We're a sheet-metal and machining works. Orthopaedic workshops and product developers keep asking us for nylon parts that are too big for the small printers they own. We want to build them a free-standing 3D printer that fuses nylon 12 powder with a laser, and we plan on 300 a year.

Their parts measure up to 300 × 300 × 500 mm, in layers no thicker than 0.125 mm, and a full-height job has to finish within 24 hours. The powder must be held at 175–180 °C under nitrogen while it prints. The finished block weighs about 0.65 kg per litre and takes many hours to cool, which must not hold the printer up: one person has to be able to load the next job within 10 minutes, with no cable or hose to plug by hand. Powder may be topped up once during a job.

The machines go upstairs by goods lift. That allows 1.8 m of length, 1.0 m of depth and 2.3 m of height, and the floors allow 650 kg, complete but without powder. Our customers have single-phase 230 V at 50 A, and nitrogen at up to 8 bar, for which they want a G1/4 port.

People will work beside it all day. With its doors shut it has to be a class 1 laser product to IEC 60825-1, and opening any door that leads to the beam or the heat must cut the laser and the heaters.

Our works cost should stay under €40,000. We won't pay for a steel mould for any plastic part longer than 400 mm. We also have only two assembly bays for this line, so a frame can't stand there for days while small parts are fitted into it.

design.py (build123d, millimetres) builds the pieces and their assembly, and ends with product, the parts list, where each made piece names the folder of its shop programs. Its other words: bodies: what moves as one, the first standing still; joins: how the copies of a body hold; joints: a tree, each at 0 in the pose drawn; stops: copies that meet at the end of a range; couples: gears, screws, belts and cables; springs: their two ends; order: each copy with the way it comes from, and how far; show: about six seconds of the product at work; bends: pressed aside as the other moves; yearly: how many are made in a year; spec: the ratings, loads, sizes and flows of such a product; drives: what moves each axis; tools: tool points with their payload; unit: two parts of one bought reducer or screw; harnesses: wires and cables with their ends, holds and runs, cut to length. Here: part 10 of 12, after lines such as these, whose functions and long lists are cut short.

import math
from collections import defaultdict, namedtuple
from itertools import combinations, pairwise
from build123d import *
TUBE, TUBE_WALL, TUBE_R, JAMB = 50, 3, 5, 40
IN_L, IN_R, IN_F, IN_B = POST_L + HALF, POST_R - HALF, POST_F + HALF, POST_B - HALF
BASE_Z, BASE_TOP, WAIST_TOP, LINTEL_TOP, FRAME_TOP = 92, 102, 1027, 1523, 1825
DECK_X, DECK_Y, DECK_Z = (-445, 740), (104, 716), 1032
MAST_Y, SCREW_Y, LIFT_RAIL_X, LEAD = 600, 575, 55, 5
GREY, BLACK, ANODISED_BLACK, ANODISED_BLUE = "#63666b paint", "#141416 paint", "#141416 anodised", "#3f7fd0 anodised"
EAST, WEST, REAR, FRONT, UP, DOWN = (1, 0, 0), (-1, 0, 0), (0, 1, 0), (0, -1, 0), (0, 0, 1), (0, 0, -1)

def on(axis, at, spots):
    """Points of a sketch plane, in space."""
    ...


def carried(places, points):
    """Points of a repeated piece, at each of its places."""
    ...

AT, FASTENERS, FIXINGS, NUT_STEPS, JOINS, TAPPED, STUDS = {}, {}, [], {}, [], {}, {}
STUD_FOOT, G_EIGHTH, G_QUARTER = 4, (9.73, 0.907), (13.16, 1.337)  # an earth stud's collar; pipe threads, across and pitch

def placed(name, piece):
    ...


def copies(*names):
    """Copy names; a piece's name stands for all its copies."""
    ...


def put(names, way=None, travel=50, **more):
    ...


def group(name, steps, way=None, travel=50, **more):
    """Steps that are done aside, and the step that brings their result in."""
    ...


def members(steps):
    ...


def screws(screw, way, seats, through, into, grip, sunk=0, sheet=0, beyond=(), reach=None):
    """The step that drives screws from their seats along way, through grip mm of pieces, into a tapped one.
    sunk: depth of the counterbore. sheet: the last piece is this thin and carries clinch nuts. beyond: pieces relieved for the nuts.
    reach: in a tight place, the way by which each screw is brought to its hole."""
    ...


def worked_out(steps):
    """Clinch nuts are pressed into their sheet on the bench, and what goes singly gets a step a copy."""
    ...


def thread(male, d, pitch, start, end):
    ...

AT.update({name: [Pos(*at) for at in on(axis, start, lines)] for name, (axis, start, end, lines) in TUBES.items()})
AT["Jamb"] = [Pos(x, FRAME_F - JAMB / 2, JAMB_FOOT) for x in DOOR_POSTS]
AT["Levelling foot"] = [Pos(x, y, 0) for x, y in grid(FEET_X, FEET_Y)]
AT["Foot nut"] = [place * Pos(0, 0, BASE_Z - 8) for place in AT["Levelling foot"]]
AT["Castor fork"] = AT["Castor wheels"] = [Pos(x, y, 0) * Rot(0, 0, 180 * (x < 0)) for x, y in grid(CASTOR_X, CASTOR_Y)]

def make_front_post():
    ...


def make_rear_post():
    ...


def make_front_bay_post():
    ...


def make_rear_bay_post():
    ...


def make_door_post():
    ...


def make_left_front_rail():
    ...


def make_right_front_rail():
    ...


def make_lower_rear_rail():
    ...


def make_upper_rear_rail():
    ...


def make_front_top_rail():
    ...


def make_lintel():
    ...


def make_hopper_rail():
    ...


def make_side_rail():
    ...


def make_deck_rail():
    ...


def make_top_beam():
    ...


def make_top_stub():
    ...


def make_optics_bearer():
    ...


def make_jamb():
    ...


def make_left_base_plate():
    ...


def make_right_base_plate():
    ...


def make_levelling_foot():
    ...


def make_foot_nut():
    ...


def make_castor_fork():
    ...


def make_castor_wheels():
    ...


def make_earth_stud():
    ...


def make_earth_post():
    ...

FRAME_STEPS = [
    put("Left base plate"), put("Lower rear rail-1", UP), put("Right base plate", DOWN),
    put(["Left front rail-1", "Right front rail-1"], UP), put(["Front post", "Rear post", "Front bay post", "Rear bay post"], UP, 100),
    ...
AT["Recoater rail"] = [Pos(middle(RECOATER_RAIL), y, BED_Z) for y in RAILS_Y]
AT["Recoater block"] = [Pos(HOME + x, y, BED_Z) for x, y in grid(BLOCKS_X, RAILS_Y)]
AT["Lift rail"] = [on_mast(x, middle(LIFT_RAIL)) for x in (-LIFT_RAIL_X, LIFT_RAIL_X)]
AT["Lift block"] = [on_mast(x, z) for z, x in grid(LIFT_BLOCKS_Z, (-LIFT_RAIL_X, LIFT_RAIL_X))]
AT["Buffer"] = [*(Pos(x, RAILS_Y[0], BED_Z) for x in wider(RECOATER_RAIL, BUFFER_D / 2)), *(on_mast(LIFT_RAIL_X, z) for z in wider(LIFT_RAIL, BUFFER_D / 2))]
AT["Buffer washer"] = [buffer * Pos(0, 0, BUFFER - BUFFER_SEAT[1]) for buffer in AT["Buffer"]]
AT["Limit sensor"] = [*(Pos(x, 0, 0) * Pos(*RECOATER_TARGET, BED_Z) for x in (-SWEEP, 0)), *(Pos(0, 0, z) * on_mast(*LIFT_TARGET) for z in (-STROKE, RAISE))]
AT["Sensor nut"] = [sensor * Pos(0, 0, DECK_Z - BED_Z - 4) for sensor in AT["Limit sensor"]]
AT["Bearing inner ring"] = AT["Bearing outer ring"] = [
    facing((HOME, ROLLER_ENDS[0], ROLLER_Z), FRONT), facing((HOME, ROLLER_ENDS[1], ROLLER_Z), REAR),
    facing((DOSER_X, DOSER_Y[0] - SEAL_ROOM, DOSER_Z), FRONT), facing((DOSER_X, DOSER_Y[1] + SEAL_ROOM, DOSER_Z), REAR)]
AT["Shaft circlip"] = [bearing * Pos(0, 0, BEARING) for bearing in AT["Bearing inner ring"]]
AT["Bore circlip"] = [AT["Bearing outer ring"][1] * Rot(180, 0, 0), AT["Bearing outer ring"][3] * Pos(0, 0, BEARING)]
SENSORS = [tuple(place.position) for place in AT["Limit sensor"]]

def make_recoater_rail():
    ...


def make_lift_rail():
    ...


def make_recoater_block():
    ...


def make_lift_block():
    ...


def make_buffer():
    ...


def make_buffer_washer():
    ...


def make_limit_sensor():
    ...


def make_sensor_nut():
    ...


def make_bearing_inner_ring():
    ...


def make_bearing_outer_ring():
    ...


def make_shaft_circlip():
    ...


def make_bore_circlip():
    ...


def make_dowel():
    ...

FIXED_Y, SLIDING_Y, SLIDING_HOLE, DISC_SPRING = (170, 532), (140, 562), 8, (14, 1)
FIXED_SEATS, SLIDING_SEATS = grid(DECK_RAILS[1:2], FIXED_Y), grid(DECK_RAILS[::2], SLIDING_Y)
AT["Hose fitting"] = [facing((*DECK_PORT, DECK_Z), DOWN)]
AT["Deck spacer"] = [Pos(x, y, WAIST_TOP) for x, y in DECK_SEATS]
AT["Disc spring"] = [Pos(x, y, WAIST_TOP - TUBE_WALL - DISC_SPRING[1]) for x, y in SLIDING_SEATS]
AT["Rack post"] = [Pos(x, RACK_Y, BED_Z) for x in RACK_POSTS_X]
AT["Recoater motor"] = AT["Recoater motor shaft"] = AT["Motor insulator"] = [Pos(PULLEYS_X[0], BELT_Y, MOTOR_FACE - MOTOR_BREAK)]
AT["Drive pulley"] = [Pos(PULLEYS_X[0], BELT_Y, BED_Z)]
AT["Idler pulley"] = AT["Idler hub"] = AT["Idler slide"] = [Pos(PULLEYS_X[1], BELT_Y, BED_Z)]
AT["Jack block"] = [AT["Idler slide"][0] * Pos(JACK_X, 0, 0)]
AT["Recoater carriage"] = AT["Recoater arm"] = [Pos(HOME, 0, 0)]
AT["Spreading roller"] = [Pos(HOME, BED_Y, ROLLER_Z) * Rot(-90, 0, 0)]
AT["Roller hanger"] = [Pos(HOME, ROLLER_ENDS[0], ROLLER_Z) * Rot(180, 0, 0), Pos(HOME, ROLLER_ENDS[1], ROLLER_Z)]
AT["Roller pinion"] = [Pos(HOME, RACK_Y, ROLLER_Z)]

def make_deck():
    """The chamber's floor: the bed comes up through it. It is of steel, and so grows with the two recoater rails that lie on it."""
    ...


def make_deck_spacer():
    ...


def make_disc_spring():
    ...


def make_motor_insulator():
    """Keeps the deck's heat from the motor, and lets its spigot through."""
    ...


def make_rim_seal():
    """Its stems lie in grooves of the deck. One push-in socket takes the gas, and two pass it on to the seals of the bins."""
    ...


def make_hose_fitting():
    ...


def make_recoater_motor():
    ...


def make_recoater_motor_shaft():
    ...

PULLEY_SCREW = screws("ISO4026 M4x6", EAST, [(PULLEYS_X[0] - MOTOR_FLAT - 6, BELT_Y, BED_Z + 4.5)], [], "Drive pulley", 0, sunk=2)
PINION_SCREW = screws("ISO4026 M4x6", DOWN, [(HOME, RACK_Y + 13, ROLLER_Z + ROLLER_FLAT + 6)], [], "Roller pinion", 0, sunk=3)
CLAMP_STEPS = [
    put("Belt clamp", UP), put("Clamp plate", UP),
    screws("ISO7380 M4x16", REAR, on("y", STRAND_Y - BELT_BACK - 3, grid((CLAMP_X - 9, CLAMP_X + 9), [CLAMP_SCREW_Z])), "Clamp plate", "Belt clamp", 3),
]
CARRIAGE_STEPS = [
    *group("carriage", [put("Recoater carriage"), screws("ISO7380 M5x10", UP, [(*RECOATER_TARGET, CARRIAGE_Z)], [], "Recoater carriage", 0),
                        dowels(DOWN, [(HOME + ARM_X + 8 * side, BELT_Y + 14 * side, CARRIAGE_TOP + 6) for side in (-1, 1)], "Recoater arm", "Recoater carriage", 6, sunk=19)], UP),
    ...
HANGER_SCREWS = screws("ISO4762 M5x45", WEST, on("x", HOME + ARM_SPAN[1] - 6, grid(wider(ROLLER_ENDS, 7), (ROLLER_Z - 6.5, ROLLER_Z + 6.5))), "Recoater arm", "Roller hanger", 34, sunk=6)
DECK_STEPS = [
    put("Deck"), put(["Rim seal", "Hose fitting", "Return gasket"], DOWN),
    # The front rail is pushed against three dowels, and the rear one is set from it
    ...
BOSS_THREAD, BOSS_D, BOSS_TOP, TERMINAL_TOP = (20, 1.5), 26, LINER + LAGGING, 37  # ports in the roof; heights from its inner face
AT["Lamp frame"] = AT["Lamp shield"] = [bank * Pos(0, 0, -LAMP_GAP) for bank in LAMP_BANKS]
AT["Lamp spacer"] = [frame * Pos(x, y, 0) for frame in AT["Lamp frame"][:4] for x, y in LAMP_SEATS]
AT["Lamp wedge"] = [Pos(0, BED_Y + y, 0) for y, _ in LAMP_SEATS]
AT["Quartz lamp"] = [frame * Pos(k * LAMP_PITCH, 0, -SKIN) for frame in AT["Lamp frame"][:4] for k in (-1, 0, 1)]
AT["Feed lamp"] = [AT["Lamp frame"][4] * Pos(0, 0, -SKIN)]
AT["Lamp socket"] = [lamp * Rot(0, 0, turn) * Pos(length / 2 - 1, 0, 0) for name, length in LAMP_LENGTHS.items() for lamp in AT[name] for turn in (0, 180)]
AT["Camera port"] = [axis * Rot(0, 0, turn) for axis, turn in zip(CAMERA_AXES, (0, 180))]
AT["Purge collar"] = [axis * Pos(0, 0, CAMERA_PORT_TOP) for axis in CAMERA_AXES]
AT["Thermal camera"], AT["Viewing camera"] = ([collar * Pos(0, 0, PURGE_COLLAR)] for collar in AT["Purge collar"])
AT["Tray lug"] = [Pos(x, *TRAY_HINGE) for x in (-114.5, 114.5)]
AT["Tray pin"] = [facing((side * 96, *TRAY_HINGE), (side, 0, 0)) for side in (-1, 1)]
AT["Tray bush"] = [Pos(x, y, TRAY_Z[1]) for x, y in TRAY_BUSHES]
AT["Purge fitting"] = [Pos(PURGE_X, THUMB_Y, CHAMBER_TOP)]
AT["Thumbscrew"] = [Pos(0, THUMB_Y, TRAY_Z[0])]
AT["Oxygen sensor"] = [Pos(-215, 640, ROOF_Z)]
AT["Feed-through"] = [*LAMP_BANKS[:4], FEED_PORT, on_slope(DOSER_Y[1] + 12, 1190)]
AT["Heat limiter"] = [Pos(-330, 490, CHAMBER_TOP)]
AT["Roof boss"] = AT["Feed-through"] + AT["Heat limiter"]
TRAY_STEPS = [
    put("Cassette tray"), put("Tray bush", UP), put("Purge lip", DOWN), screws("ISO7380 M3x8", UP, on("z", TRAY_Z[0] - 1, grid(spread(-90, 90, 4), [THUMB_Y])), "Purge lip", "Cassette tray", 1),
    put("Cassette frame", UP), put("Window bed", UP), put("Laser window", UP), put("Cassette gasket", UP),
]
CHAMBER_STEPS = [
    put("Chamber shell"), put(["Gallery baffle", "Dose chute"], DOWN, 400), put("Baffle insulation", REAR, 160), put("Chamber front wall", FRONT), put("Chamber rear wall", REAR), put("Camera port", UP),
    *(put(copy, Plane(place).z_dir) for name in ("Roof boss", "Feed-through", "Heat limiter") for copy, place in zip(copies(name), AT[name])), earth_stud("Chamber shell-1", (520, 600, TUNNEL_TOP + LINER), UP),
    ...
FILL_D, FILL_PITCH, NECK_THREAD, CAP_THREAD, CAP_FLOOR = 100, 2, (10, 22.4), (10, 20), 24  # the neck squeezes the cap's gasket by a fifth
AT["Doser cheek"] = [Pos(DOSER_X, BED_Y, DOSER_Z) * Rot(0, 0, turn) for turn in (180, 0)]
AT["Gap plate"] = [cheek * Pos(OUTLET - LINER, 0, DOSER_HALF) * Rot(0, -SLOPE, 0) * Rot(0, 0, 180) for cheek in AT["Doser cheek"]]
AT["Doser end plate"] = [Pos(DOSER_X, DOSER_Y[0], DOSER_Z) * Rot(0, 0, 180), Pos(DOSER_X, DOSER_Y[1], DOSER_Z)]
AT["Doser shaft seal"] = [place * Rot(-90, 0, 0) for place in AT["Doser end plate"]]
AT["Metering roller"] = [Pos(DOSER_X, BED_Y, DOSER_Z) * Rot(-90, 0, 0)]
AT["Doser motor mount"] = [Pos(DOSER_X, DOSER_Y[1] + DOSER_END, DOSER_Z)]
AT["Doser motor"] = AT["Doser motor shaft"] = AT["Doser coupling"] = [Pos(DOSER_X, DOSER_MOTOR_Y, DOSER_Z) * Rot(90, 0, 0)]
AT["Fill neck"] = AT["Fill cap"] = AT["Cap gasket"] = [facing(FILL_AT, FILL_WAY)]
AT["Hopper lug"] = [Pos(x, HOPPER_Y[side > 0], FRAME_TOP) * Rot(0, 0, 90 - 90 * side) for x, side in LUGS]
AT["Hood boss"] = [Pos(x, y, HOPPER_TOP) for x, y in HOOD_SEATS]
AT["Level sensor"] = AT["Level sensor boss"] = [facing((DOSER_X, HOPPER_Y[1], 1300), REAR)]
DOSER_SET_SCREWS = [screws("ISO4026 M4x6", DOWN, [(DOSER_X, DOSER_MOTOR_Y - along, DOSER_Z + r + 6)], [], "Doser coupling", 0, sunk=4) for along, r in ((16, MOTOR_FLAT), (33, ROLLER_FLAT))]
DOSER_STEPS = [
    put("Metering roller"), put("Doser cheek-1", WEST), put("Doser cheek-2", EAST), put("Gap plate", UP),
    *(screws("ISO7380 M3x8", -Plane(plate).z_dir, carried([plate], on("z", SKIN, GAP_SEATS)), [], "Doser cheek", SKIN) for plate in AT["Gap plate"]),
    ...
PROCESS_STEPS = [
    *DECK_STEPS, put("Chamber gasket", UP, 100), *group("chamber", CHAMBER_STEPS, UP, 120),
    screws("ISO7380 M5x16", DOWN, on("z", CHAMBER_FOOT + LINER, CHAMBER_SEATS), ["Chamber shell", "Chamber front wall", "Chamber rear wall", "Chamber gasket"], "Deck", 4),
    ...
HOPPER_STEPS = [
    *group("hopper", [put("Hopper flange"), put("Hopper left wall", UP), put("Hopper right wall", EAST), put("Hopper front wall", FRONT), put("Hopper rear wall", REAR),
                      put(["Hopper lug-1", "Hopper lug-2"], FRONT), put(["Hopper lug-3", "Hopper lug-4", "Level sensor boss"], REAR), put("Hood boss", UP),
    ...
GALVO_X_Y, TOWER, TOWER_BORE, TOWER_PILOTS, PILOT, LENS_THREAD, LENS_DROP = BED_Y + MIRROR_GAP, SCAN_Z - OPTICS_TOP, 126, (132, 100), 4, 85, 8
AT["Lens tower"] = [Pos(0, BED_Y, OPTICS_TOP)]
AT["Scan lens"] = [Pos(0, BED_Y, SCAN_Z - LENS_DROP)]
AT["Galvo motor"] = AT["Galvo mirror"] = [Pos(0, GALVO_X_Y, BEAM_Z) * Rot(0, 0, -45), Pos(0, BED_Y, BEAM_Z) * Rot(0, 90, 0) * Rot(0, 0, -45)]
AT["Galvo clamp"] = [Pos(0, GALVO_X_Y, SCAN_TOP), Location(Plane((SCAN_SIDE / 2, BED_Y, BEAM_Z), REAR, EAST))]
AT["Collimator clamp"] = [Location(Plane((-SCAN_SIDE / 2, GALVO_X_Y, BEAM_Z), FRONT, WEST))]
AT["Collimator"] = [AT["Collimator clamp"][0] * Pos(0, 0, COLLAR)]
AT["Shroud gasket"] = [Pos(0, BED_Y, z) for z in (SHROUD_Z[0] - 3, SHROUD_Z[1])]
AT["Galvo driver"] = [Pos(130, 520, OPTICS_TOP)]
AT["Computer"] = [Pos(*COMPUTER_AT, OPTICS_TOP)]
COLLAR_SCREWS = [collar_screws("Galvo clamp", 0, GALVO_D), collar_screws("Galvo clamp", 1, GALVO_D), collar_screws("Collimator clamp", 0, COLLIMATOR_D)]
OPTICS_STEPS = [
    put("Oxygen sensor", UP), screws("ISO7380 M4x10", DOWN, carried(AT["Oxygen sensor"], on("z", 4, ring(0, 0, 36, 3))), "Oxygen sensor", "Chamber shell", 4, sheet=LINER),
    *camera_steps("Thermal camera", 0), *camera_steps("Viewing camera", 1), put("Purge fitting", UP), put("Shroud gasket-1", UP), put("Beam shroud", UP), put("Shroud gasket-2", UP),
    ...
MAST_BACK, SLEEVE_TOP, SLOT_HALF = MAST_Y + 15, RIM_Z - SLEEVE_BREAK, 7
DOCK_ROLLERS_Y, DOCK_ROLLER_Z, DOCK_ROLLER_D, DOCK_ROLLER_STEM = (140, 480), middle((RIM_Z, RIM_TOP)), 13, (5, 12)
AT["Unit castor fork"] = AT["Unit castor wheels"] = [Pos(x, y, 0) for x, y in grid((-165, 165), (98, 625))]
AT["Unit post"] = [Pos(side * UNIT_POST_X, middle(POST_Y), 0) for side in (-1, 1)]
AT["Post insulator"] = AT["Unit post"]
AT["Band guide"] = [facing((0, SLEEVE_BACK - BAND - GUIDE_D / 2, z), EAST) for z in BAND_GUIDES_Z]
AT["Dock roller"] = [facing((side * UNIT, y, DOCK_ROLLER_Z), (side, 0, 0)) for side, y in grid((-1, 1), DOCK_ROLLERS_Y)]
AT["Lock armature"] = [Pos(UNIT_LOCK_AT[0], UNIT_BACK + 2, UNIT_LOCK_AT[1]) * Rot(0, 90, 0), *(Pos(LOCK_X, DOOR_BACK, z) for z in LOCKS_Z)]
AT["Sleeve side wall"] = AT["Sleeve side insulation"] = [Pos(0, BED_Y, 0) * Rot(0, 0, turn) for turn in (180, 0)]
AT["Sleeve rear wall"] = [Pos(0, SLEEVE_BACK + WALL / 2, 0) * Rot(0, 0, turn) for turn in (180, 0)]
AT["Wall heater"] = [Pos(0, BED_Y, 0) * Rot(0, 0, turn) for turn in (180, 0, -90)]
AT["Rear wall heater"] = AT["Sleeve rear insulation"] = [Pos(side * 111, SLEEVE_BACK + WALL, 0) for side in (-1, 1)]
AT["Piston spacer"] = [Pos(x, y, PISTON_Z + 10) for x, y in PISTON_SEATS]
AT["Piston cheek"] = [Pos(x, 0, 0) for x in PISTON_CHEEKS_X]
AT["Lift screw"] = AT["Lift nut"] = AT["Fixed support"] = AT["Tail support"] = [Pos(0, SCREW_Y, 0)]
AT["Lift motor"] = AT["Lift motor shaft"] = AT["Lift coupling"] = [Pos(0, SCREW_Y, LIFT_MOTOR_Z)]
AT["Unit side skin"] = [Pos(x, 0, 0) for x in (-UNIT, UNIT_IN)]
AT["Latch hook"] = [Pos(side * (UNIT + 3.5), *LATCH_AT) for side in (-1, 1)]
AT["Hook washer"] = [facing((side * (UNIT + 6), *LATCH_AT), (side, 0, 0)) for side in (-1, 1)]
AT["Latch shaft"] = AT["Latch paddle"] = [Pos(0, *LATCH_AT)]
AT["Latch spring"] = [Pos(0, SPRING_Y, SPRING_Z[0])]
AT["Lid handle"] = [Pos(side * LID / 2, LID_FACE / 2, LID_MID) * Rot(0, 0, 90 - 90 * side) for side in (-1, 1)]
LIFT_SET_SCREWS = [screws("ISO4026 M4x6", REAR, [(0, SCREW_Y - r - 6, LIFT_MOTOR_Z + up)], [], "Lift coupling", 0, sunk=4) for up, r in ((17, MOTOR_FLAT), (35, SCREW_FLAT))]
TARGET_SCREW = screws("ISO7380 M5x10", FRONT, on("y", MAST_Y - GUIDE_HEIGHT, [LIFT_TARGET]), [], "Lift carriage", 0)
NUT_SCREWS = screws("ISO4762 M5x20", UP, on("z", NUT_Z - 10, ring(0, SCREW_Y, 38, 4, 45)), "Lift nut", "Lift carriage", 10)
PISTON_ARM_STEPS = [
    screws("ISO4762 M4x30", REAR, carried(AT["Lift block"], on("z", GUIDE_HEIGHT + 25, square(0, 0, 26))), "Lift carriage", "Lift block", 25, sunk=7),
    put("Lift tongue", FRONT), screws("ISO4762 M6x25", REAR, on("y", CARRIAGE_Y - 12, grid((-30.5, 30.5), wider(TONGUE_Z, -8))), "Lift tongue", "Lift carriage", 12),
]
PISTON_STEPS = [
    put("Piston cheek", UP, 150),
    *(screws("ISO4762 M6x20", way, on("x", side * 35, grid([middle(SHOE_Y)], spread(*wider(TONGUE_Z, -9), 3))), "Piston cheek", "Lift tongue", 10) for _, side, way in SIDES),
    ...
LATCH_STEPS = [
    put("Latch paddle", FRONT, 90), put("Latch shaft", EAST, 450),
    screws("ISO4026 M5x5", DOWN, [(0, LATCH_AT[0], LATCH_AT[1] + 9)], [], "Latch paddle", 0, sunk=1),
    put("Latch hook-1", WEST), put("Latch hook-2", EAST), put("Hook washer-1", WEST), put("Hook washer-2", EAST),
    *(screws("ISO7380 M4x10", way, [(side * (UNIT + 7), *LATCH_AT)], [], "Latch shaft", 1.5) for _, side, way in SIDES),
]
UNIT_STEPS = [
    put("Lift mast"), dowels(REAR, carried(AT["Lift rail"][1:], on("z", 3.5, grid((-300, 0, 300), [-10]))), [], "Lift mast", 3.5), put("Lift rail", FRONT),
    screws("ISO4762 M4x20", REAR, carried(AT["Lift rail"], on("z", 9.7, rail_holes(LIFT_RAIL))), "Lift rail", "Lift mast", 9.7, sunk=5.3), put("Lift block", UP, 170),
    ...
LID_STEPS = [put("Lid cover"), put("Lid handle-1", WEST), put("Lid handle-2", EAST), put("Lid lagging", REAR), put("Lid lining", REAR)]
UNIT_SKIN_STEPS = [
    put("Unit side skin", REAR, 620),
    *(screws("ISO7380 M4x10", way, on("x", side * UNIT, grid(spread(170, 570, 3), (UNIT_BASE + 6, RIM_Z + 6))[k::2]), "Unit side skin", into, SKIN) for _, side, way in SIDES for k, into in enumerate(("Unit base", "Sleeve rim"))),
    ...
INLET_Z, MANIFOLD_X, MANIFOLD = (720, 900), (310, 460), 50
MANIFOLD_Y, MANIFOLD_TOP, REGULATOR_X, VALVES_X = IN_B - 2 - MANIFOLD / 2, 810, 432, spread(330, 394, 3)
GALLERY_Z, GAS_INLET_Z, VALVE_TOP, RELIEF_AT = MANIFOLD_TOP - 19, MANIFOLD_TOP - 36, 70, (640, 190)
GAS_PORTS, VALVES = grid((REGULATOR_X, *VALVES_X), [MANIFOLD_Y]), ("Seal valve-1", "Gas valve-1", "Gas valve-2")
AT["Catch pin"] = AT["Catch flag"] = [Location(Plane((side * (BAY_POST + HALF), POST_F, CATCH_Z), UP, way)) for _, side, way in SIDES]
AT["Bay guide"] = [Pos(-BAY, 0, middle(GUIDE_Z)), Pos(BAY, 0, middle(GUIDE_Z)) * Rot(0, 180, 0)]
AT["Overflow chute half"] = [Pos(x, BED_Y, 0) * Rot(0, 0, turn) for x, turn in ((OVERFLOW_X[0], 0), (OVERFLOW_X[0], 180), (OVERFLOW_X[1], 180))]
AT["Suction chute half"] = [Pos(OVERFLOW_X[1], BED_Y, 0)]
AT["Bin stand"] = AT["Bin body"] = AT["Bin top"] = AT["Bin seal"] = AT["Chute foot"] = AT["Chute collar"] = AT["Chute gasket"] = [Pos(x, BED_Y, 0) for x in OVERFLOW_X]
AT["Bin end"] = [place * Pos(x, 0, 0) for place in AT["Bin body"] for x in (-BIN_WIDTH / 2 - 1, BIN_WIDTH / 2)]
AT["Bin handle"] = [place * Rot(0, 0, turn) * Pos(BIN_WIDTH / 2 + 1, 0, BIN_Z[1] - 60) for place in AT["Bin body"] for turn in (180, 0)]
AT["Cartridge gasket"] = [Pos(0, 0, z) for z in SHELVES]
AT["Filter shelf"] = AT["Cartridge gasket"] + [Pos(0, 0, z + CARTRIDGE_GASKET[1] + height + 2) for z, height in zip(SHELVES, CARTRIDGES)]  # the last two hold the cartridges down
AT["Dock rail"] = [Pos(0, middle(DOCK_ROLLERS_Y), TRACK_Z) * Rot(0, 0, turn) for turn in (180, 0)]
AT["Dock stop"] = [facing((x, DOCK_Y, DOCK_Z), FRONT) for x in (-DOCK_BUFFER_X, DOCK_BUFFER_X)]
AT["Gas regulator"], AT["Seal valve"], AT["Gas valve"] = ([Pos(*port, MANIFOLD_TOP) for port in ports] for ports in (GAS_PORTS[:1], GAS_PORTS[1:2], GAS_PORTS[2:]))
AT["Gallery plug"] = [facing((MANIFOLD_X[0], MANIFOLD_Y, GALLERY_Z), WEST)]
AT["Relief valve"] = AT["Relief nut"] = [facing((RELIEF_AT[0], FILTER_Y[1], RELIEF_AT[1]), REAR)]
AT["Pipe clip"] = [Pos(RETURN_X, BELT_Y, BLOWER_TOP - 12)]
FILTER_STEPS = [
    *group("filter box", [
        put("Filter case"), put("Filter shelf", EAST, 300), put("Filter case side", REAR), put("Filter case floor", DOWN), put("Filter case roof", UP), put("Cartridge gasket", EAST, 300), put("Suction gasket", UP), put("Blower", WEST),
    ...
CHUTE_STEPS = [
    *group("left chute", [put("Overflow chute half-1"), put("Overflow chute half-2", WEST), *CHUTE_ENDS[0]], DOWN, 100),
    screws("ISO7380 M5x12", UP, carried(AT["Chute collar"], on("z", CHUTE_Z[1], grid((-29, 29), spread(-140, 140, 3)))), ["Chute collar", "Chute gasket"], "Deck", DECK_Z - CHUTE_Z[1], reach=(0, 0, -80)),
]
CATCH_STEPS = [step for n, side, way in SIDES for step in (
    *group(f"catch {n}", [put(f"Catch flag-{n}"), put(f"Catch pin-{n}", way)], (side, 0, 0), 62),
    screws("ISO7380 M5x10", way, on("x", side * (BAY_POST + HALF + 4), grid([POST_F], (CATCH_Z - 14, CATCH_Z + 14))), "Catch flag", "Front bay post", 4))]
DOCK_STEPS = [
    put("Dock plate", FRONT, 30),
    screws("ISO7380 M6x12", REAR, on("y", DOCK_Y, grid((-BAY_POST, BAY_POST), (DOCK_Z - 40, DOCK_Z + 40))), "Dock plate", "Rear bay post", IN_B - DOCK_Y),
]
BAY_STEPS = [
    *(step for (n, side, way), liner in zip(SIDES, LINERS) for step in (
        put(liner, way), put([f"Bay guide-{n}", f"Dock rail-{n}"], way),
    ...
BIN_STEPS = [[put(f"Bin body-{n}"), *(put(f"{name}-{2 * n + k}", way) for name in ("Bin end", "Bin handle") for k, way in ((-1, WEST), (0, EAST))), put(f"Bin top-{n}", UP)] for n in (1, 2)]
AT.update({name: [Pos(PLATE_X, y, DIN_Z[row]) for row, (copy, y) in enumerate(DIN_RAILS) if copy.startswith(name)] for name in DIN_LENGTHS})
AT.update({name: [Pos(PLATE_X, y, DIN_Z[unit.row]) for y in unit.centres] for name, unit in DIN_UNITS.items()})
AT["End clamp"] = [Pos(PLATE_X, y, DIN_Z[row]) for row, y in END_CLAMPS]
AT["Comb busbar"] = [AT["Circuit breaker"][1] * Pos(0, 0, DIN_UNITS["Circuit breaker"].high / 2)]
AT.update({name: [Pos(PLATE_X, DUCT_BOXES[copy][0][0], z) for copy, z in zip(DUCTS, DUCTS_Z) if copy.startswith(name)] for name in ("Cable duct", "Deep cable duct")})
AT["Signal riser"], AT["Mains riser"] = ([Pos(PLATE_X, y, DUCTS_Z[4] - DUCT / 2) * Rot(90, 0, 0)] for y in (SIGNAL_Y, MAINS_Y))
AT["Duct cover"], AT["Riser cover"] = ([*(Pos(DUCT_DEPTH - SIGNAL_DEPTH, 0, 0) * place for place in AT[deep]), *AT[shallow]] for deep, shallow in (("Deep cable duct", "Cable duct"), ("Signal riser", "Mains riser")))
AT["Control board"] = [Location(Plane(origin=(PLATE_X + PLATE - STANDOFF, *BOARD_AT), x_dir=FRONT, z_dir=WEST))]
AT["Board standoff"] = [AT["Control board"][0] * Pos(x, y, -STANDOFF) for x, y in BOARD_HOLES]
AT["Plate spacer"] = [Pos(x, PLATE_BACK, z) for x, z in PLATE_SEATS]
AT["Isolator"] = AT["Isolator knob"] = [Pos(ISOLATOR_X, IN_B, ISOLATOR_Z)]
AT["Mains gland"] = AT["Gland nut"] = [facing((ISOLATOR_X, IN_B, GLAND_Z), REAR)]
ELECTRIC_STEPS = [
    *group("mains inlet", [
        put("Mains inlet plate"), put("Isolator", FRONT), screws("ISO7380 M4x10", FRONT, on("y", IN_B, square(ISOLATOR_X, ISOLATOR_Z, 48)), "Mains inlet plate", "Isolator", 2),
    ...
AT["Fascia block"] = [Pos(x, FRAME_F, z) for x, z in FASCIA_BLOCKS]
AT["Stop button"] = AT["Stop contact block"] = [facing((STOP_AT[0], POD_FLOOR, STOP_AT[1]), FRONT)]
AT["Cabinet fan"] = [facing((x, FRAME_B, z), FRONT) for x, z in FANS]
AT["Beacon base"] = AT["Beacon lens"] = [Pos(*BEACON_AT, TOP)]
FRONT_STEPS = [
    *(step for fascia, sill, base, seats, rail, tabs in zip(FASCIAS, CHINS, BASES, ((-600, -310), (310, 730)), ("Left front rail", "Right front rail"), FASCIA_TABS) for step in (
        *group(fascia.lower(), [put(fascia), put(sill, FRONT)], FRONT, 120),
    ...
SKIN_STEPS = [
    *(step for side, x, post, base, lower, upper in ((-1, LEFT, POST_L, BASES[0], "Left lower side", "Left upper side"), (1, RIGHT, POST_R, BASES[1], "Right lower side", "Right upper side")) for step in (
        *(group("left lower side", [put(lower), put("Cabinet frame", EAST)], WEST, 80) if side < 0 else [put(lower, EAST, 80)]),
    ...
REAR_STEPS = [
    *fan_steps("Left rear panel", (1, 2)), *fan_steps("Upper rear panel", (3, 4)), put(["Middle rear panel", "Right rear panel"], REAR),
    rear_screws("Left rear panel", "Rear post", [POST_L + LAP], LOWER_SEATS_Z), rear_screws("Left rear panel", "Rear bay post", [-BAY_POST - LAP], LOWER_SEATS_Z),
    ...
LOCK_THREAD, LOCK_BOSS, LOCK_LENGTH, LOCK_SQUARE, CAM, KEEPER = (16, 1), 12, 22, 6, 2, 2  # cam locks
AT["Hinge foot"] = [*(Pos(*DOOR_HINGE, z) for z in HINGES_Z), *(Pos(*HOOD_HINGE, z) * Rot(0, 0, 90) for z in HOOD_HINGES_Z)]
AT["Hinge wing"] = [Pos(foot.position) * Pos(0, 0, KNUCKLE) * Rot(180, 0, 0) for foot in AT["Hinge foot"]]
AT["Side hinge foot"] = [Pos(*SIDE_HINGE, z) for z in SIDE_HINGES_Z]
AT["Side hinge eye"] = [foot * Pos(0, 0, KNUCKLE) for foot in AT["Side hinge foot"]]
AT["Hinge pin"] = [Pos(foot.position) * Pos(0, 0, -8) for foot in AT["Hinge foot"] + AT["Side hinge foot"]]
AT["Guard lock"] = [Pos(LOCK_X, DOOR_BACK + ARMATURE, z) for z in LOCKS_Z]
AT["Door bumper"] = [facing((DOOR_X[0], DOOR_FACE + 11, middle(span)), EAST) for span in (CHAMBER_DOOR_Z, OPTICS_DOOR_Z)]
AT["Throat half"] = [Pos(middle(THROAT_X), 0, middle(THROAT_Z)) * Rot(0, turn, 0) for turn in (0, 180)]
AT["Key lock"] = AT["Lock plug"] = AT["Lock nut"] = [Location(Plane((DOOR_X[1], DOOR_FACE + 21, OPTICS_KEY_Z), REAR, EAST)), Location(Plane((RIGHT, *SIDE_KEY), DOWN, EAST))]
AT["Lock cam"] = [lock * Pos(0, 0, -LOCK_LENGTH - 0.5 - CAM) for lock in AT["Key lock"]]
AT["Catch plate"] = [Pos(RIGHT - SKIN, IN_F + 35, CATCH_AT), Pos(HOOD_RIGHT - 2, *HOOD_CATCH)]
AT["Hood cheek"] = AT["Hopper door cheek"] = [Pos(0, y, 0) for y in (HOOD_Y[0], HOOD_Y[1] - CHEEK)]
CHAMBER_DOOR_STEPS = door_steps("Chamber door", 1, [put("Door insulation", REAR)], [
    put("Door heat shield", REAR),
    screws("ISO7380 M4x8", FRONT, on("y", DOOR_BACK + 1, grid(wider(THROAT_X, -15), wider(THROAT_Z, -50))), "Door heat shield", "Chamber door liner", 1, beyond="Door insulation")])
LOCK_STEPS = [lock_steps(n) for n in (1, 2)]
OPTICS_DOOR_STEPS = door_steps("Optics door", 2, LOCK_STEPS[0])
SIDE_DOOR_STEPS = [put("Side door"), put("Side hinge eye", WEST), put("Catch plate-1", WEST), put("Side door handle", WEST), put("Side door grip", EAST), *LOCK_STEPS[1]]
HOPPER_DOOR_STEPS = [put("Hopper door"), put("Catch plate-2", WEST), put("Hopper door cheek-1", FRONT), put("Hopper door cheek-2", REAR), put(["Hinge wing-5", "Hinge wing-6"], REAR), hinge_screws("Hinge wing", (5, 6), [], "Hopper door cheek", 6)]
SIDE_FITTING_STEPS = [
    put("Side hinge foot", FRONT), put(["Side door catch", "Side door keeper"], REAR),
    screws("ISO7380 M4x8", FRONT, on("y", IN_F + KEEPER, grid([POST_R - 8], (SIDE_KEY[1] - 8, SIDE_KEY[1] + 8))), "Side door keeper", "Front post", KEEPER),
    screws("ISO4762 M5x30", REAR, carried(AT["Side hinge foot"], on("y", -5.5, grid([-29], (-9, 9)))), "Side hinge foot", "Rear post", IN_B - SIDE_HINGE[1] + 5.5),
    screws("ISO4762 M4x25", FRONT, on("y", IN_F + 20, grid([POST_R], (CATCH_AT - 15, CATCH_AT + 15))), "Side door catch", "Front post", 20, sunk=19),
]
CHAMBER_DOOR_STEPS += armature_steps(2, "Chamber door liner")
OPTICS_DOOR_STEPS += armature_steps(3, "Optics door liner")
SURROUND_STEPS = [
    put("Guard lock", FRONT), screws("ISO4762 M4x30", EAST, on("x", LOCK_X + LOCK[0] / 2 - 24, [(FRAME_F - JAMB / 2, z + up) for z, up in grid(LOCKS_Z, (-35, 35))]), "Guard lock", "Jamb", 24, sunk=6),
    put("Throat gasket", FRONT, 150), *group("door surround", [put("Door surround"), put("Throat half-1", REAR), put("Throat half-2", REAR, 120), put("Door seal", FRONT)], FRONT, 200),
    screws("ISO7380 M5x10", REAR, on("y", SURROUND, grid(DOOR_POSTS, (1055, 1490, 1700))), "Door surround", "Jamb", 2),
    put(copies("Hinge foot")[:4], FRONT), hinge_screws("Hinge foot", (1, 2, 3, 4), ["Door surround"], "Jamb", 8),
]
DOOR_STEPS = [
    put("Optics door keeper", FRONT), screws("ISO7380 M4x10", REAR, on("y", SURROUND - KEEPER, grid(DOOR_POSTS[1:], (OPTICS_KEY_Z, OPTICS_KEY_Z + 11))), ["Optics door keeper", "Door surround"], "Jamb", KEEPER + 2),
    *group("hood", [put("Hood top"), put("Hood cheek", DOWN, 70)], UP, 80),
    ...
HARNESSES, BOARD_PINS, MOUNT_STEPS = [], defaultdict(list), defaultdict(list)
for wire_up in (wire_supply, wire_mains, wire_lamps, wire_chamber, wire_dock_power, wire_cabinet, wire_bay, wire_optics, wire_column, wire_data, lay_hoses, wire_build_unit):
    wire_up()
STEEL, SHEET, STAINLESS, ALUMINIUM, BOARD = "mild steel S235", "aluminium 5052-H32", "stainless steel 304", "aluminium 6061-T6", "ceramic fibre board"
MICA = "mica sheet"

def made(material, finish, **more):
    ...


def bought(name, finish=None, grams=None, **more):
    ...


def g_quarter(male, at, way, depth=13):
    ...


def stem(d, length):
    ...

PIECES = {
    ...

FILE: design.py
    "Doser motor shaft": bought("stepper gear motor NEMA 17, planetary 27:1, 3 N m, 48 V 1.7 A", "steel", 20),
    "Doser coupling": bought("beam coupling 25 x 30, bores 8 and 12", "aluminium", 30),
    "Hopper left wall": made(STAINLESS, "stainless steel"),
    "Hopper right wall": made(STAINLESS, "stainless steel"),
    "Hopper front wall": made(STAINLESS, "stainless steel"),
    "Hopper rear wall": made(STAINLESS, "stainless steel"),
    "Hopper flange": made(STAINLESS, "stainless steel"),
    "Hopper gasket": made("silicone", "#b5482a rubber"),
    "Hopper lug": made(STAINLESS, "stainless steel"),
    "Hood boss": made(STAINLESS, "stainless steel"),
    "Fill neck": made(STAINLESS, "stainless steel", threads=[thread(True, FILL_D, FILL_PITCH, *((0, 0, z) for z in NECK_THREAD))]),
    "Fill cap": made("acetal (POM)", "black plastic", threads=[thread(False, FILL_D, FILL_PITCH, *((0, 0, z) for z in CAP_THREAD))]),
    "Cap gasket": made("silicone", "#b5482a rubber"),
    "Level sensor boss": made(STAINLESS, "stainless steel", threads=[thread(False, 18, 1, (0, 0, 0), (0, 0, 8))]),
    "Level sensor": bought("capacitive level sensor M18 x 70, 24 V", "stainless steel", 60, threads=[thread(True, 18, 1, (0, 0, -8), (0, 0, 50))]),
    "Sight glass": made("PC", "clear"),
    "Optics plate": made("aluminium tooling plate", "aluminium"),
    "Beam shroud": made("aluminium 6063-T6", ANODISED_BLACK),
    "Shroud gasket": made("silicone", "#b5482a rubber"),
    "Lens tower": made(ALUMINIUM, ANODISED_BLACK, threads=[thread(False, LENS_THREAD, 1, (0, 0, TOWER - LENS_DROP), (0, 0, TOWER + PILOT))]),
    "Scan block": made(ALUMINIUM, ANODISED_BLACK),
    "Galvo clamp": made(ALUMINIUM, ANODISED_BLACK),
    "Collimator clamp": made(ALUMINIUM, ANODISED_BLACK),
    "Scan lens": bought("f-theta lens, f = 500, 1064 nm, field 350, M85x1", "black paint", 1300, threads=[thread(True, 85, 1, (0, 0, 0), (0, 0, 10))]),
    "Galvo motor": bought("galvanometer motor with mirror, 14 mm beam, 24 V", "aluminium", 220),
    "Galvo mirror": bought("galvanometer motor with mirror, 14 mm beam, 24 V", "chrome", 10),
    "Collimator": bought("fibre collimator with isolator, 34 mm barrel", "aluminium", 650),
    "Fibre laser": bought("ytterbium fibre laser 120 W, 1064 nm, air-cooled, 48 V 500 W", "#c9cbcf paint", 13000),
    "Galvo driver": bought("two-axis galvanometer driver, 24 V 60 W", "aluminium", 600),
    "Computer": bought("fanless computer with scan controller, 24 V 60 W", "#2a2a2e paint", 1800),
    "Lacing bar": made(ALUMINIUM, "aluminium"),
    "Unit base": made(ALUMINIUM, BLACK),
    "Unit castor fork": bought("twin-wheel swivel castor 70, 100 kg", "blackened steel", 330),
    "Unit castor wheels": bought("twin-wheel swivel castor 70, 100 kg", "black rubber", 170),
    "Unit post": made(ALUMINIUM, "aluminium"),
    "Post insulator": made(MICA, "#c9c2a8 plastic"),
    "Sleeve insulator": made(MICA, "#c9c2a8 plastic"),
    "Dock roller": bought("flanged stud track roller 13 x 9, M5, 1 kN", "steel", 12, threads=[stem(*DOCK_ROLLER_STEM)]),
    "Lock armature": bought("coded armature plate of the guard lock, self-aligning by 2 mm", "steel", 170),
    "Lift mast": made("aluminium tooling plate", "aluminium", threads=[thread(False, 8, 1, (x, MAST_Y, z), (x, MAST_BACK, z)) for x, _, z in SENSORS[2:]]),
    "Lift screw": bought("ball screw 16 x 5, 750 long, ends for BK 12 and BF 12", "steel", 1100),
    "Lift nut": bought("ball screw 16 x 5, 750 long, ends for BK 12 and BF 12", "steel", 190),
    "Fixed support": bought("screw support BK 12, angular-contact bearing pair with lock nut", "blackened steel", 400),
    "Tail support": bought("screw support BF 12, ball bearing", "blackened steel", 300),
    "Lift motor": bought("stepper motor NEMA 23 with brake, 1.9 N m, 48 V 2.8 A", "black paint", 1500),
    "Lift motor shaft": bought("stepper motor NEMA 23 with brake, 1.9 N m, 48 V 2.8 A", "steel", 16),
    "Lift coupling": bought("disc coupling 26 x 30, bores 8 and 10", "aluminium", 40),
    "Lift motor bracket": made(ALUMINIUM, "aluminium"),
    "Lift carriage": made(ALUMINIUM, "aluminium"),
    "Lift tongue": made("aluminium 7075-T6", "aluminium"),
    "Piston cheek": made(ALUMINIUM, "aluminium"),
    "Band guide": made("brass C360", "brass"),
    "Piston carrier": made(ALUMINIUM, "aluminium"),
    "Piston seal": made("felt", "#d9cfae fabric"),
    "Piston spacer": bought("steatite spacer 12 x 4.5 x 10", "white plastic", 3),
    "Piston heater": bought("silicone heater mat 230 V 300 W with thermistor and thermal fuse", "#b5482a rubber", 170),
    "Piston plate": made("aluminium tooling plate", "aluminium"),
    "Sealing band": made("stainless spring steel 301", "stainless steel", flexible=True),
    "Sleeve rim": made("aluminium tooling plate", "aluminium"),
    "Sleeve side wall": made("aluminium tooling plate", "aluminium"),
    "Sleeve front wall": made("aluminium tooling plate", "aluminium"),
    "Sleeve rear wall": made("aluminium tooling plate", "aluminium"),
    "Wall heater": bought("silicone heater mat, two stacked zones, 230 V 300 W with thermal fuses", "#b5482a rubber", 380),
    "Rear wall heater": bought("silicone heater mat, two stacked zones, 230 V 110 W with thermistors and thermal fuse", "#b5482a rubber", 130),
    "Sleeve side insulation": made(BOARD, BOARD),
    "Sleeve front insulation": made(BOARD, BOARD),
    "Sleeve rear insulation": made(BOARD, BOARD),
    "Unit side skin": made("aluminium 5052-H32", BLACK),
    "Unit rear skin": made("steel DC01", BLACK),
    "Unit front panel": made(SHEET, GREY),
    "Left head cheek": made(ALUMINIUM, BLACK),
    "Right head cheek": made(ALUMINIUM, BLACK),
    "Unit head": made("aluminium 6063-T6", BLACK),
    "Unit handle": made("aluminium A356", BLACK),
    "Unit grip": made("aluminium 6063-T6", ANODISED_BLUE),
    "Lid shelf": made(SHEET, GREY),
    "Lid cover": made(SHEET, GREY),
    "Lid handle": made(SHEET, GREY),
    "Lid lagging": made(BOARD, BOARD),
    "Lid lining": made("felt", "#d9cfae fabric"),
    "Latch shaft": made("stainless steel 303", "stainless steel"),
    "Latch paddle": made("aluminium A356", BLACK),
    "Latch hook": made(STAINLESS, "blackened steel"),
    "Hook washer": bought("large washer ISO 7093 M4, stainless", "stainless steel", 0.8),
    "Latch spring": made("spring steel", "steel"),
    "Spring bar": made(ALUMINIUM, "aluminium"),
    "Dock plug": bought("floating blind-mate plug, 6 x 16 A and 24 signal pins, with taper pins", "#8a8d92 plastic", 180),
    "Unit terminals": bought("terminal block for heaters, 250 V 16 A, 6 ways in and 18 out, finger-safe", "#9a9da2 plastic", 110),
    "Lead bracket": made(STAINLESS, "stainless steel"),
    "Left bay liner": made(SHEET, BLACK),
    "Right bay liner": made(SHEET, BLACK),
    "Bay guide": made("UHMW-PE", "black plastic"),
    "Dock rail": made("steel C45", "blackened steel"),
    "Dock stop": bought("adjustable stop screw M8 x 50 with acetal pad and lock nut", "steel", 30, threads=[stem(8, 12)]),
    "Unit lock": bought("magnetic guard lock with coded two-channel interlock switch, face-mounted, 24 V 6 W, 500 N", "black plastic", 400),
    "Catch pin": made("steel C45", "blackened steel"),
    "Catch flag": made(STEEL, "blackened steel"),
    "Dock plate": made(STEEL, BLACK),
    "Dock socket": bought("blind-mate socket, 6 x 16 A and 24 signal pins, with docking switch", "#8a8d92 plastic", 170),
    "Overflow chute half": made(STAINLESS, "stainless steel"),
    "Suction chute half": made(STAINLESS, "stainless steel"),
    "Chute collar": made(STAINLESS, "stainless steel"),
    "Chute gasket": made("silicone", "#b5482a rubber"),
    "Chute foot": made(STAINLESS, "stainless steel"),
    "Bin seal": bought("inflatable silicone seal 8 x 4, endless, 1 bar", "#b5482a rubber", 30, material="silicone"),
    "Suction pipe": made(STAINLESS, "stainless steel"),
    "Suction gasket": made("silicone", "#b5482a rubber"),
    "Return gasket": made("silicone", "#b5482a rubber"),
    "Return pipe": made(STAINLESS, "stainless steel"),
    "Pipe clip": bought("worm-drive hose clip 32 to 50", "stainless steel", 18),
    "Bin stand": made(SHEET, BLACK),
    "Bin body": made(STAINLESS, "stainless steel"),
    "Bin end": made(STAINLESS, "stainless steel"),
    "Bin top": made(STAINLESS, "stainless steel"),
    "Bin handle": made(STAINLESS, "stainless steel"),
    "Filter case": made(SHEET, GREY),
    "Filter case side": made(SHEET, GREY),
    "Filter case floor": made(SHEET, GREY),
    "Filter case roof": made(SHEET, GREY),
    "Filter shelf": made(SHEET, GREY),
    "Cartridge gasket": made("foam", "black rubber"),
    "Carbon filter": bought("activated carbon filter cartridge 276 x 133 x 80", "#303032 plastic", 1500),
    "HEPA filter": bought("HEPA filter cartridge H13, 276 x 133 x 110", "white plastic", 900),
    "Filter gasket": made("silicone", "#b5482a rubber"),
    "Filter cover": made(SHEET, GREY),
    "Blower": bought("sealed radial blower 24 V 60 W, with rubber outlet cuff for a clip", "black plastic", 900),
    "Gas inlet plate": made(SHEET, BLACK),
    "Gas manifold": made(ALUMINIUM, "aluminium", threads=[*(g_quarter(False, (*port, MANIFOLD_TOP), DOWN, 12.5) for port in GAS_PORTS), g_quarter(False, (REGULATOR_X, IN_B - 2, GAS_INLET_Z), FRONT),
                                                          thread(False, *G_EIGHTH, *((MANIFOLD_X[0] + x, MANIFOLD_Y, GALLERY_Z) for x in (0, 9)))]),
    "Gas regulator": bought("cartridge pressure regulator G1/4 with nose seal, 10 bar to 1 bar", "black plastic", 160, threads=[g_quarter(True, (0, 0, 0), DOWN, 10)]),
    "Gas valve": bought("2/2 solenoid valve G1/4 with lockable needle throttle, 2 to 40 L/min, push-in outlet 6, 24 V 4 W", "black plastic", 150, threads=[g_quarter(True, (0, 0, 0), DOWN, 10)]),
    "Seal valve": bought("3/2 solenoid valve G1/4 with push-in outlet 6 and exhaust silencer, 24 V 4 W", "black plastic", 140, threads=[g_quarter(True, (0, 0, 0), DOWN, 10)]),
    "Gallery plug": bought("blanking plug G1/8 with seal", "brass", 6, threads=[thread(True, *G_EIGHTH, (0, 0, 0), (0, 0, -6))]),
    "Relief valve": bought("relief valve M20, opens at 5 mbar", "black plastic", 25, threads=[thread(True, *BOSS_THREAD, (0, 0, 0), (0, 0, -12))]),
    "Relief nut": bought("lock nut M20 x 1.5", "brass", 9, threads=[thread(False, *BOSS_THREAD, (0, 0, -2), (0, 0, -7))]),
    "Electrics plate": made(SHEET, "aluminium"),
    "DIN rail": bought("DIN rail 35 x 7.5, 500 long", "zinc steel", 165),
    "Short DIN rail": bought("DIN rail 35 x 7.5, 275 long", "zinc steel", 90),
    "End clamp": bought("end clamp, screwed, rail clip", "#9a9da2 plastic", 12),
    "Cable duct": bought("slotted cable duct 40 x 60, 475 long", "#9a9da2 plastic", 150),
    "Deep cable duct": bought("slotted cable duct 40 x 80, 475 long", "#9a9da2 plastic", 180),
    "Signal riser": bought("slotted cable duct 40 x 80, 905 long, notched for signals", "#9a9da2 plastic", 325),
    "Mains riser": bought("slotted cable duct 40 x 60, 905 long, notched for mains", "#9a9da2 plastic", 270),
    "Duct cover": bought("clip-on cover for duct 40, 471 long", "#9a9da2 plastic", 50, flexible=True),
    "Riser cover": bought("clip-on cover for duct 40, 901 long", "#9a9da2 plastic", 95, flexible=True),
    "Circuit breaker": bought("residual-current circuit breaker C13, 30 mA, 2 poles, 230 V 13 A, rail clip", "white plastic", 230),
    "Comb busbar": bought("insulated comb busbar, 2 poles, 63 A, with feed terminal; clamp pins for 5 breakers", "#9a9da2 plastic", 120),
    "Contactor": bought("safety contactor 50 A, coil 24 V, rail clip", "#6c7076 plastic", 560),
    "Safety relay": bought("safety relay, 3 inputs, 2 channels, 24 V, rail clip", "yellow plastic", 200),
    "Heater relay": bought("solid-state relay, 3 separate channels of 230 V 10 A, each with a fuse of 3.15 A, with heat sink, rail clip", "black plastic", 550),
    "Logic supply": bought("power supply 230 V to 24 V, 480 W, rail clip", "aluminium", 1500),
    "Laser supply": bought("power supply 230 V to 48 V, 960 W, rail clip", "aluminium", 2470),
    "Stepper drive": bought("stepper drive 48 V 4 A, rail clip", "black plastic", 300),
    "Fuse block": bought("DC distribution block, 5 fused ways with returns, rail clip", "#6c7076 plastic", 130),
    "Terminal block": bought("earth terminal block, 8 ways, rail clip", "#7fae3a plastic", 220),
    "Mains filter": bought("mains filter 250 V 50 A, rail clip", "aluminium", 900),
    "Board standoff": bought("STANDOFF M3x10"),
    "Plate spacer": bought("steel spacer 18 x 6.6 x 4", "steel", 7),
    "Control board": made("FR4", "green plastic"),
    "Mains inlet plate": made(SHEET, BLACK),
    "Isolator": bought("main switch, 2 poles, 250 V 63 A", "#6c7076 plastic", 250),
    "Isolator knob": bought("lockable knob for main switch", "red plastic", 40),
    "Mains gland": bought("cable gland M32 x 1.5", "black plastic", 45, threads=[thread(True, 32, 1.5, (0, 0, 0), (0, 0, -12))]),
    "Gland nut": bought("lock nut M32 x 1.5", "black plastic", 8, threads=[thread(False, 32, 1.5, (0, 0, -2), (0, 0, -9))]),
    "Network socket": bought("panel socket RJ45, feed-through", "black plastic", 30),
    "Left lower fascia": made(SHEET, GREY),
    "Right lower fascia": made(SHEET, GREY),
    "Left chin": made("ABS", "#141416 plastic"),
    "Right chin": made("ABS", "#141416 plastic"),
    "Left upper fascia": made("ABS", GREY),
    "Column shell": made("ABS", GREY),
    "Fascia block": made(ALUMINIUM, "aluminium"),
    "Amber strip": made("acrylic", "#c86a00 clear"),
    "Cover glass": made("acrylic", "#0c0c0c plastic"),
    "Touch screen": bought("touch display 15.6 inch, 1080 x 1920, 24 V 12 W", "#2a3644 plastic", 950),
    "Switch pod": made("PC-ABS V0", "#2a2a2c plastic"),
    "Material card": bought("NFC tag 86 x 31", "#6fa3ee plastic", 16),
    "Card reader": bought("NFC reader module, USB", "green plastic", 20),
    "USB socket": bought("panel socket USB-C", "steel", 8),
    "Stop button": bought("emergency stop button, 22 mm, head 32", "#d8332a plastic", 35, threads=[thread(True, 22, 1, (0, 0, -3), (0, 0, -18))]),
    "Stop contact block": bought("contact block, 2 NC, with ring nut", "yellow plastic", 30, threads=[thread(False, 22, 1, (0, 0, -3), (0, 0, -19))]),
    "Sight lamp": bought("LED bar 24 V 5 W, 500 long", "white plastic", 90),
    "Left lower side": made(SHEET, BLACK),
    "Cabinet frame": made(SHEET, BLACK),
    "Cabinet cover": made(SHEET, BLACK),
    "Right lower side": made(SHEET, BLACK),
    "Left upper side": made(SHEET, BLACK),
    "Right upper side": made(SHEET, BLACK),
    "Roof": made(SHEET, BLACK),
    "Left rear panel": made(SHEET, BLACK),
    "Middle rear panel": made(SHEET, BLACK),
    "Right rear panel": made(SHEET, BLACK),
    "Upper rear panel": made(SHEET, BLACK),
    "Cabinet fan": bought("fan 120 x 25, 24 V 4 W", "black plastic", 160),
    "Beacon base": bought("signal beacon 50, LED, 24 V 2 W", "black plastic", 110),
    "Beacon lens": bought("signal beacon 50, LED, 24 V 2 W", "#20f088 plastic", 50),
    "Door surround": made("steel DC01", BLACK),
    "Throat half": made(STAINLESS, "stainless steel"),
    "Throat gasket": bought("silicone sponge strip 12 x 10, spliced into a frame, to 230 C", "#b5482a rubber", 100, material="silicone"),
    "Door seal": bought("silicone bulb seal 13, spliced endless, 2085 long", "#3a3a3c rubber", 170, material="silicone"),
    "Guard lock": bought("magnetic guard lock with coded two-channel interlock switch, 24 V 6 W, 500 N", "black plastic", 450),
    "Hinge foot": made(STEEL, "blackened steel"),
    "Hinge wing": made(STEEL, "blackened steel"),
    "Hinge pin": bought("ISO2338 6x60"),
    "Door bumper": bought("FOOT 12x3"),
    "Chamber door skin": made(SHEET, BLACK),
    "Chamber door liner": made(SHEET, BLACK),
    "Door insulation": made(BOARD, BOARD),
    "Door heat shield": made(STAINLESS, "stainless steel"),
    "Chamber door handle": made("ABS", "black plastic"),
    "Chamber door grip": made("aluminium 6063-T6", ANODISED_BLUE),
    "Optics door skin": made(SHEET, BLACK),
    "Optics door liner": made(SHEET, BLACK),
    "Optics door handle": made("ABS", "black plastic"),
    "Optics door grip": made("aluminium 6063-T6", ANODISED_BLUE),
    "Key lock": bought("cam lock M16 x 22, quarter turn, with key", "chrome", 20, threads=[thread(True, *LOCK_THREAD, (0, 0, -4), (0, 0, -LOCK_LENGTH))]),
    "Lock plug": bought("cam lock M16 x 22, quarter turn, with key", "chrome", 14),
    "Lock nut": bought("lock nut M16 x 1", "zinc steel", 5, threads=[thread(False, *LOCK_THREAD, (0, 0, -LOCK_BOSS), (0, 0, -LOCK_BOSS - 4))]),
    "Lock cam": made(STAINLESS, "stainless steel"),
    "Optics door keeper": made(STAINLESS, "stainless steel"),
    "Side door keeper": made(STAINLESS, "stainless steel"),
    "Side door": made(SHEET, BLACK),
    "Side door handle": made("ABS", "#2a2a2c plastic"),
    "Side door grip": made("aluminium 6063-T6", ANODISED_BLUE),
    "Side hinge foot": made(STEEL, "blackened steel"),
    "Side hinge eye": made(ALUMINIUM, BLACK),
    "Catch plate": made("galvanised steel DX51D", "zinc steel"),
    "Side door catch": bought("magnetic door catch with two-channel interlock switch", "black plastic", 70),
    "Hood top": made(SHEET, BLACK),
    "Hood cheek": made("aluminium 5052-H32", GREY),
    "Hopper door catch": bought("magnetic door catch with interlock switch, tall", "black plastic", 80),
    "Hopper door": made(SHEET, BLACK),
    "Hopper door cheek": made("aluminium 5052-H32", GREY),
    "Tie mount": bought("arrowhead cable tie clip for hole 6.5, heat-stabilised PA 46", "black plastic", 1.5),
    "Tie saddle": bought("screw-on cable tie saddle 16 x 12 for M3, heat-stabilised PA 46", "black plastic", 1.2),
    "Tie pad": bought("cable tie pad 28 x 28, heat-stabilised PA 46, bonded", "black plastic", 2.5),
    "Snap bushing": bought("snap-in bushing for hole 30, bore 24", "black plastic", 3),
}

WIRED_UNIT_STEPS = [*UNIT_STEPS, *MOUNT_STEPS["piston"], *MOUNT_STEPS["build unit"], *UNIT_SKIN_STEPS]

ORDER = worked_out([
    *FRAME_STEPS, *MOUNT_STEPS["bare frame"], *DOCK_STEPS, *ELECTRIC_STEPS, *FILTER_STEPS, put("Deck spacer", UP),
    *group("process module", PROCESS_STEPS, path=[[0, 0, 45], [-1500, 0, 0]]),
    screws("ISO4762 M6x20", UP, on("z", WAIST_TOP - TUBE_WALL, FIXED_SEATS), ["Deck rail", "Deck spacer"], "Deck", DECK_Z - WAIST_TOP + TUBE_WALL, sunk=TUBE - TUBE_WALL, reach=(-100, 0, -20)),
    put("Disc spring", DOWN, 60),
    screws("ISO4762 M6x20", UP, carried(AT["Disc spring"], [(0, 0, 0)]), "Deck spacer", "Deck", DECK_Z - WAIST_TOP + TUBE_WALL + DISC_SPRING[1], reach=(0, 0, -60)),
    *MOUNT_STEPS["frame"], *CHUTE_STEPS, *MOUNT_STEPS["chutes"], *OPTICS_STEPS, *BAY_STEPS, *SIDE_FITTING_STEPS, *group("left bin", BIN_STEPS[0], EAST, 250), *group("right bin", BIN_STEPS[1], EAST, 300),
    *group("build unit", WIRED_UNIT_STEPS, FRONT, 800), *CATCH_STEPS, *FRONT_STEPS, *HOPPER_STEPS, *SURROUND_STEPS,
    *MOUNT_STEPS["top"], put(["Duct cover", "Riser cover"], WEST, 20), *SKIN_STEPS, *DOOR_STEPS, *REAR_STEPS, put("Material card", FRONT),
    *group("lid", LID_STEPS, path=[[0, 0, 45], [0, -150, 0]]),
])

# ======================================================================== Motion
LOCKS = [[f"Lock plug-{n}", *members(steps[2:])] for n, steps in enumerate(LOCK_STEPS, 1)]
BODIES = {
    "frame": [],
    "chamber door": members(worked_out(CHAMBER_DOOR_STEPS)),
    "optics door": [c for c in members(worked_out(OPTICS_DOOR_STEPS)) if c not in LOCKS[0]],
    "optics lock": LOCKS[0],
    "side door": [c for c in members(SIDE_DOOR_STEPS) if c not in LOCKS[1]],
    "side lock": LOCKS[1],
    "hopper door": members(HOPPER_DOOR_STEPS),
    "fill cap": copies("Fill cap", "Cap gasket"),
    "card": ["Material card-1"],
    "left bin": members(BIN_STEPS[0]),
    "right bin": members(BIN_STEPS[1]),
    "cassette tray": members(TRAY_STEPS) + copies("Tray pin"),
    "thumbscrew": ["Thumbscrew-1"],
    "recoater": members([*CLAMP_STEPS, *CARRIAGE_STEPS, HANGER_SCREWS]) + copies("Recoater block", "Roller hanger", "Bore circlip-1", "Bearing outer ring-1", "Bearing outer ring-2"),
    "roller": members([PINION_SCREW]) + copies("Spreading roller", "Roller pinion", "Bearing inner ring-1", "Bearing inner ring-2", "Shaft circlip-1", "Shaft circlip-2"),
    "drive pulley": members([PULLEY_SCREW]) + copies("Drive pulley", "Recoater motor shaft"),
    "idler pulley": ["Idler pulley-1"],
    "metering roller": members(DOSER_SET_SCREWS) + copies("Metering roller", "Doser coupling", "Doser motor shaft", "Bearing inner ring-3", "Bearing inner ring-4", "Shaft circlip-3", "Shaft circlip-4"),
    "x mirror": ["Galvo mirror-1"],
    "y mirror": ["Galvo mirror-2"],
    "piston": members([TARGET_SCREW, NUT_SCREWS, *PISTON_ARM_STEPS, *PISTON_STEPS, *MOUNT_STEPS["piston"]]) + copies("Lift carriage", "Lift block", "Lift nut"),
    "lift screw": members(LIFT_SET_SCREWS) + copies("Lift screw", "Lift coupling", "Lift motor shaft"),
    "latch": members(LATCH_STEPS),
}
BODIES["build unit"] = [c for c in members(worked_out(WIRED_UNIT_STEPS)) if c not in BODIES["piston"] + BODIES["lift screw"] + BODIES["latch"]] + members(LID_STEPS)
DOOR_SWING, SIDE_SWING, HOOD_SWING, LATCH_SWING, MIRROR_SWING, ROLL_OUT = 113.5, 111, 90, 16, 10, 800


def joint(name, kind, on_body, moves, at, axis, span=None, **more):
    return {"name": name, "type": kind, "on": on_body, "moves": moves, "at": list(at), "axis": list(axis), **({"range": list(span)} if span else {}), **more}


def stop(name, at, *between):
    return {"joint": name, "at": at, "between": list(between)}


if __name__ == "__main__":
    assembly = Compound(children=[
        *placed("Front post", make_front_post()),  # Front post
        *placed("Rear post", make_rear_post()),  # Rear post
        *placed("Front bay post", make_front_bay_post()),  # Front bay post
        *placed("Rear bay post", make_rear_bay_post()),  # Rear bay post
        *placed("Door post", make_door_post()),  # Door post
        *placed("Left front rail", make_left_front_rail()),  # Left front rail
        *placed("Right front rail", make_right_front_rail()),  # Right front rail
        *placed("Lower rear rail", make_lower_rear_rail()),  # Lower rear rail
        *placed("Upper rear rail", make_upper_rear_rail()),  # Upper rear rail
        *placed("Front top rail", make_front_top_rail()),  # Front top rail
        *placed("Lintel", make_lintel()),  # Lintel
        *placed("Hopper rail", make_hopper_rail()),  # Hopper rail
        *placed("Side rail", make_side_rail()),  # Side rail
        *placed("Deck rail", make_deck_rail()),  # Deck rail
        *placed("Top beam", make_top_beam()),  # Top beam
        *placed("Top stub", make_top_stub()),  # Top stub
        *placed("Optics bearer", make_optics_bearer()),  # Optics bearer
        *placed("Jamb", make_jamb()),  # Jamb
        *placed("Left base plate", make_left_base_plate()),  # Left base plate
        *placed("Right base plate", make_right_base_plate()),  # Right base plate
        *placed("Levelling foot", make_levelling_foot()),  # Levelling foot
        *placed("Foot nut", make_foot_nut()),  # Foot nut
        *placed("Castor fork", make_castor_fork()),  # Castor fork
        *placed("Castor wheels", make_castor_wheels()),  # Castor wheels
        *placed("Earth stud", make_earth_stud()),  # Earth stud
        *placed("Earth post", make_earth_post()),  # Earth post
        *placed("Recoater rail", make_recoater_rail()),  # Recoater rail
        *placed("Lift rail", make_lift_rail()),  # Lift rail
        *placed("Recoater block", make_recoater_block()),  # Recoater block
        *placed("Lift block", make_lift_block()),  # Lift block
        *placed("Buffer", make_buffer()),  # Buffer
        *placed("Buffer washer", make_buffer_washer()),  # Buffer washer
        *placed("Limit sensor", make_limit_sensor()),  # Limit sensor
        *placed("Sensor nut", make_sensor_nut()),  # Sensor nut
        *placed("Bearing inner ring", make_bearing_inner_ring()),  # Bearing inner ring
        *placed("Bearing outer ring", make_bearing_outer_ring()),  # Bearing outer ring
        *placed("Shaft circlip", make_shaft_circlip()),  # Shaft circlip
        *placed("Bore circlip", make_bore_circlip()),  # Bore circlip
        *placed("Dowel", make_dowel()),  # Dowel
        *placed("Deck", make_deck()),  # Deck
        *placed("Deck spacer", make_deck_spacer()),  # Deck spacer
        *placed("Disc spring", make_disc_spring()),  # Disc spring
        *placed("Motor insulator", make_motor_insulator()),  # Motor insulator
        *placed("Rim seal", make_rim_seal()),  # Rim seal
        *placed("Hose fitting", make_hose_fitting()),  # Hose fitting
        *placed("Recoater motor", make_recoater_motor()),  # Recoater motor
        *placed("Recoater motor shaft", make_recoater_motor_shaft()),  # Recoater motor shaft
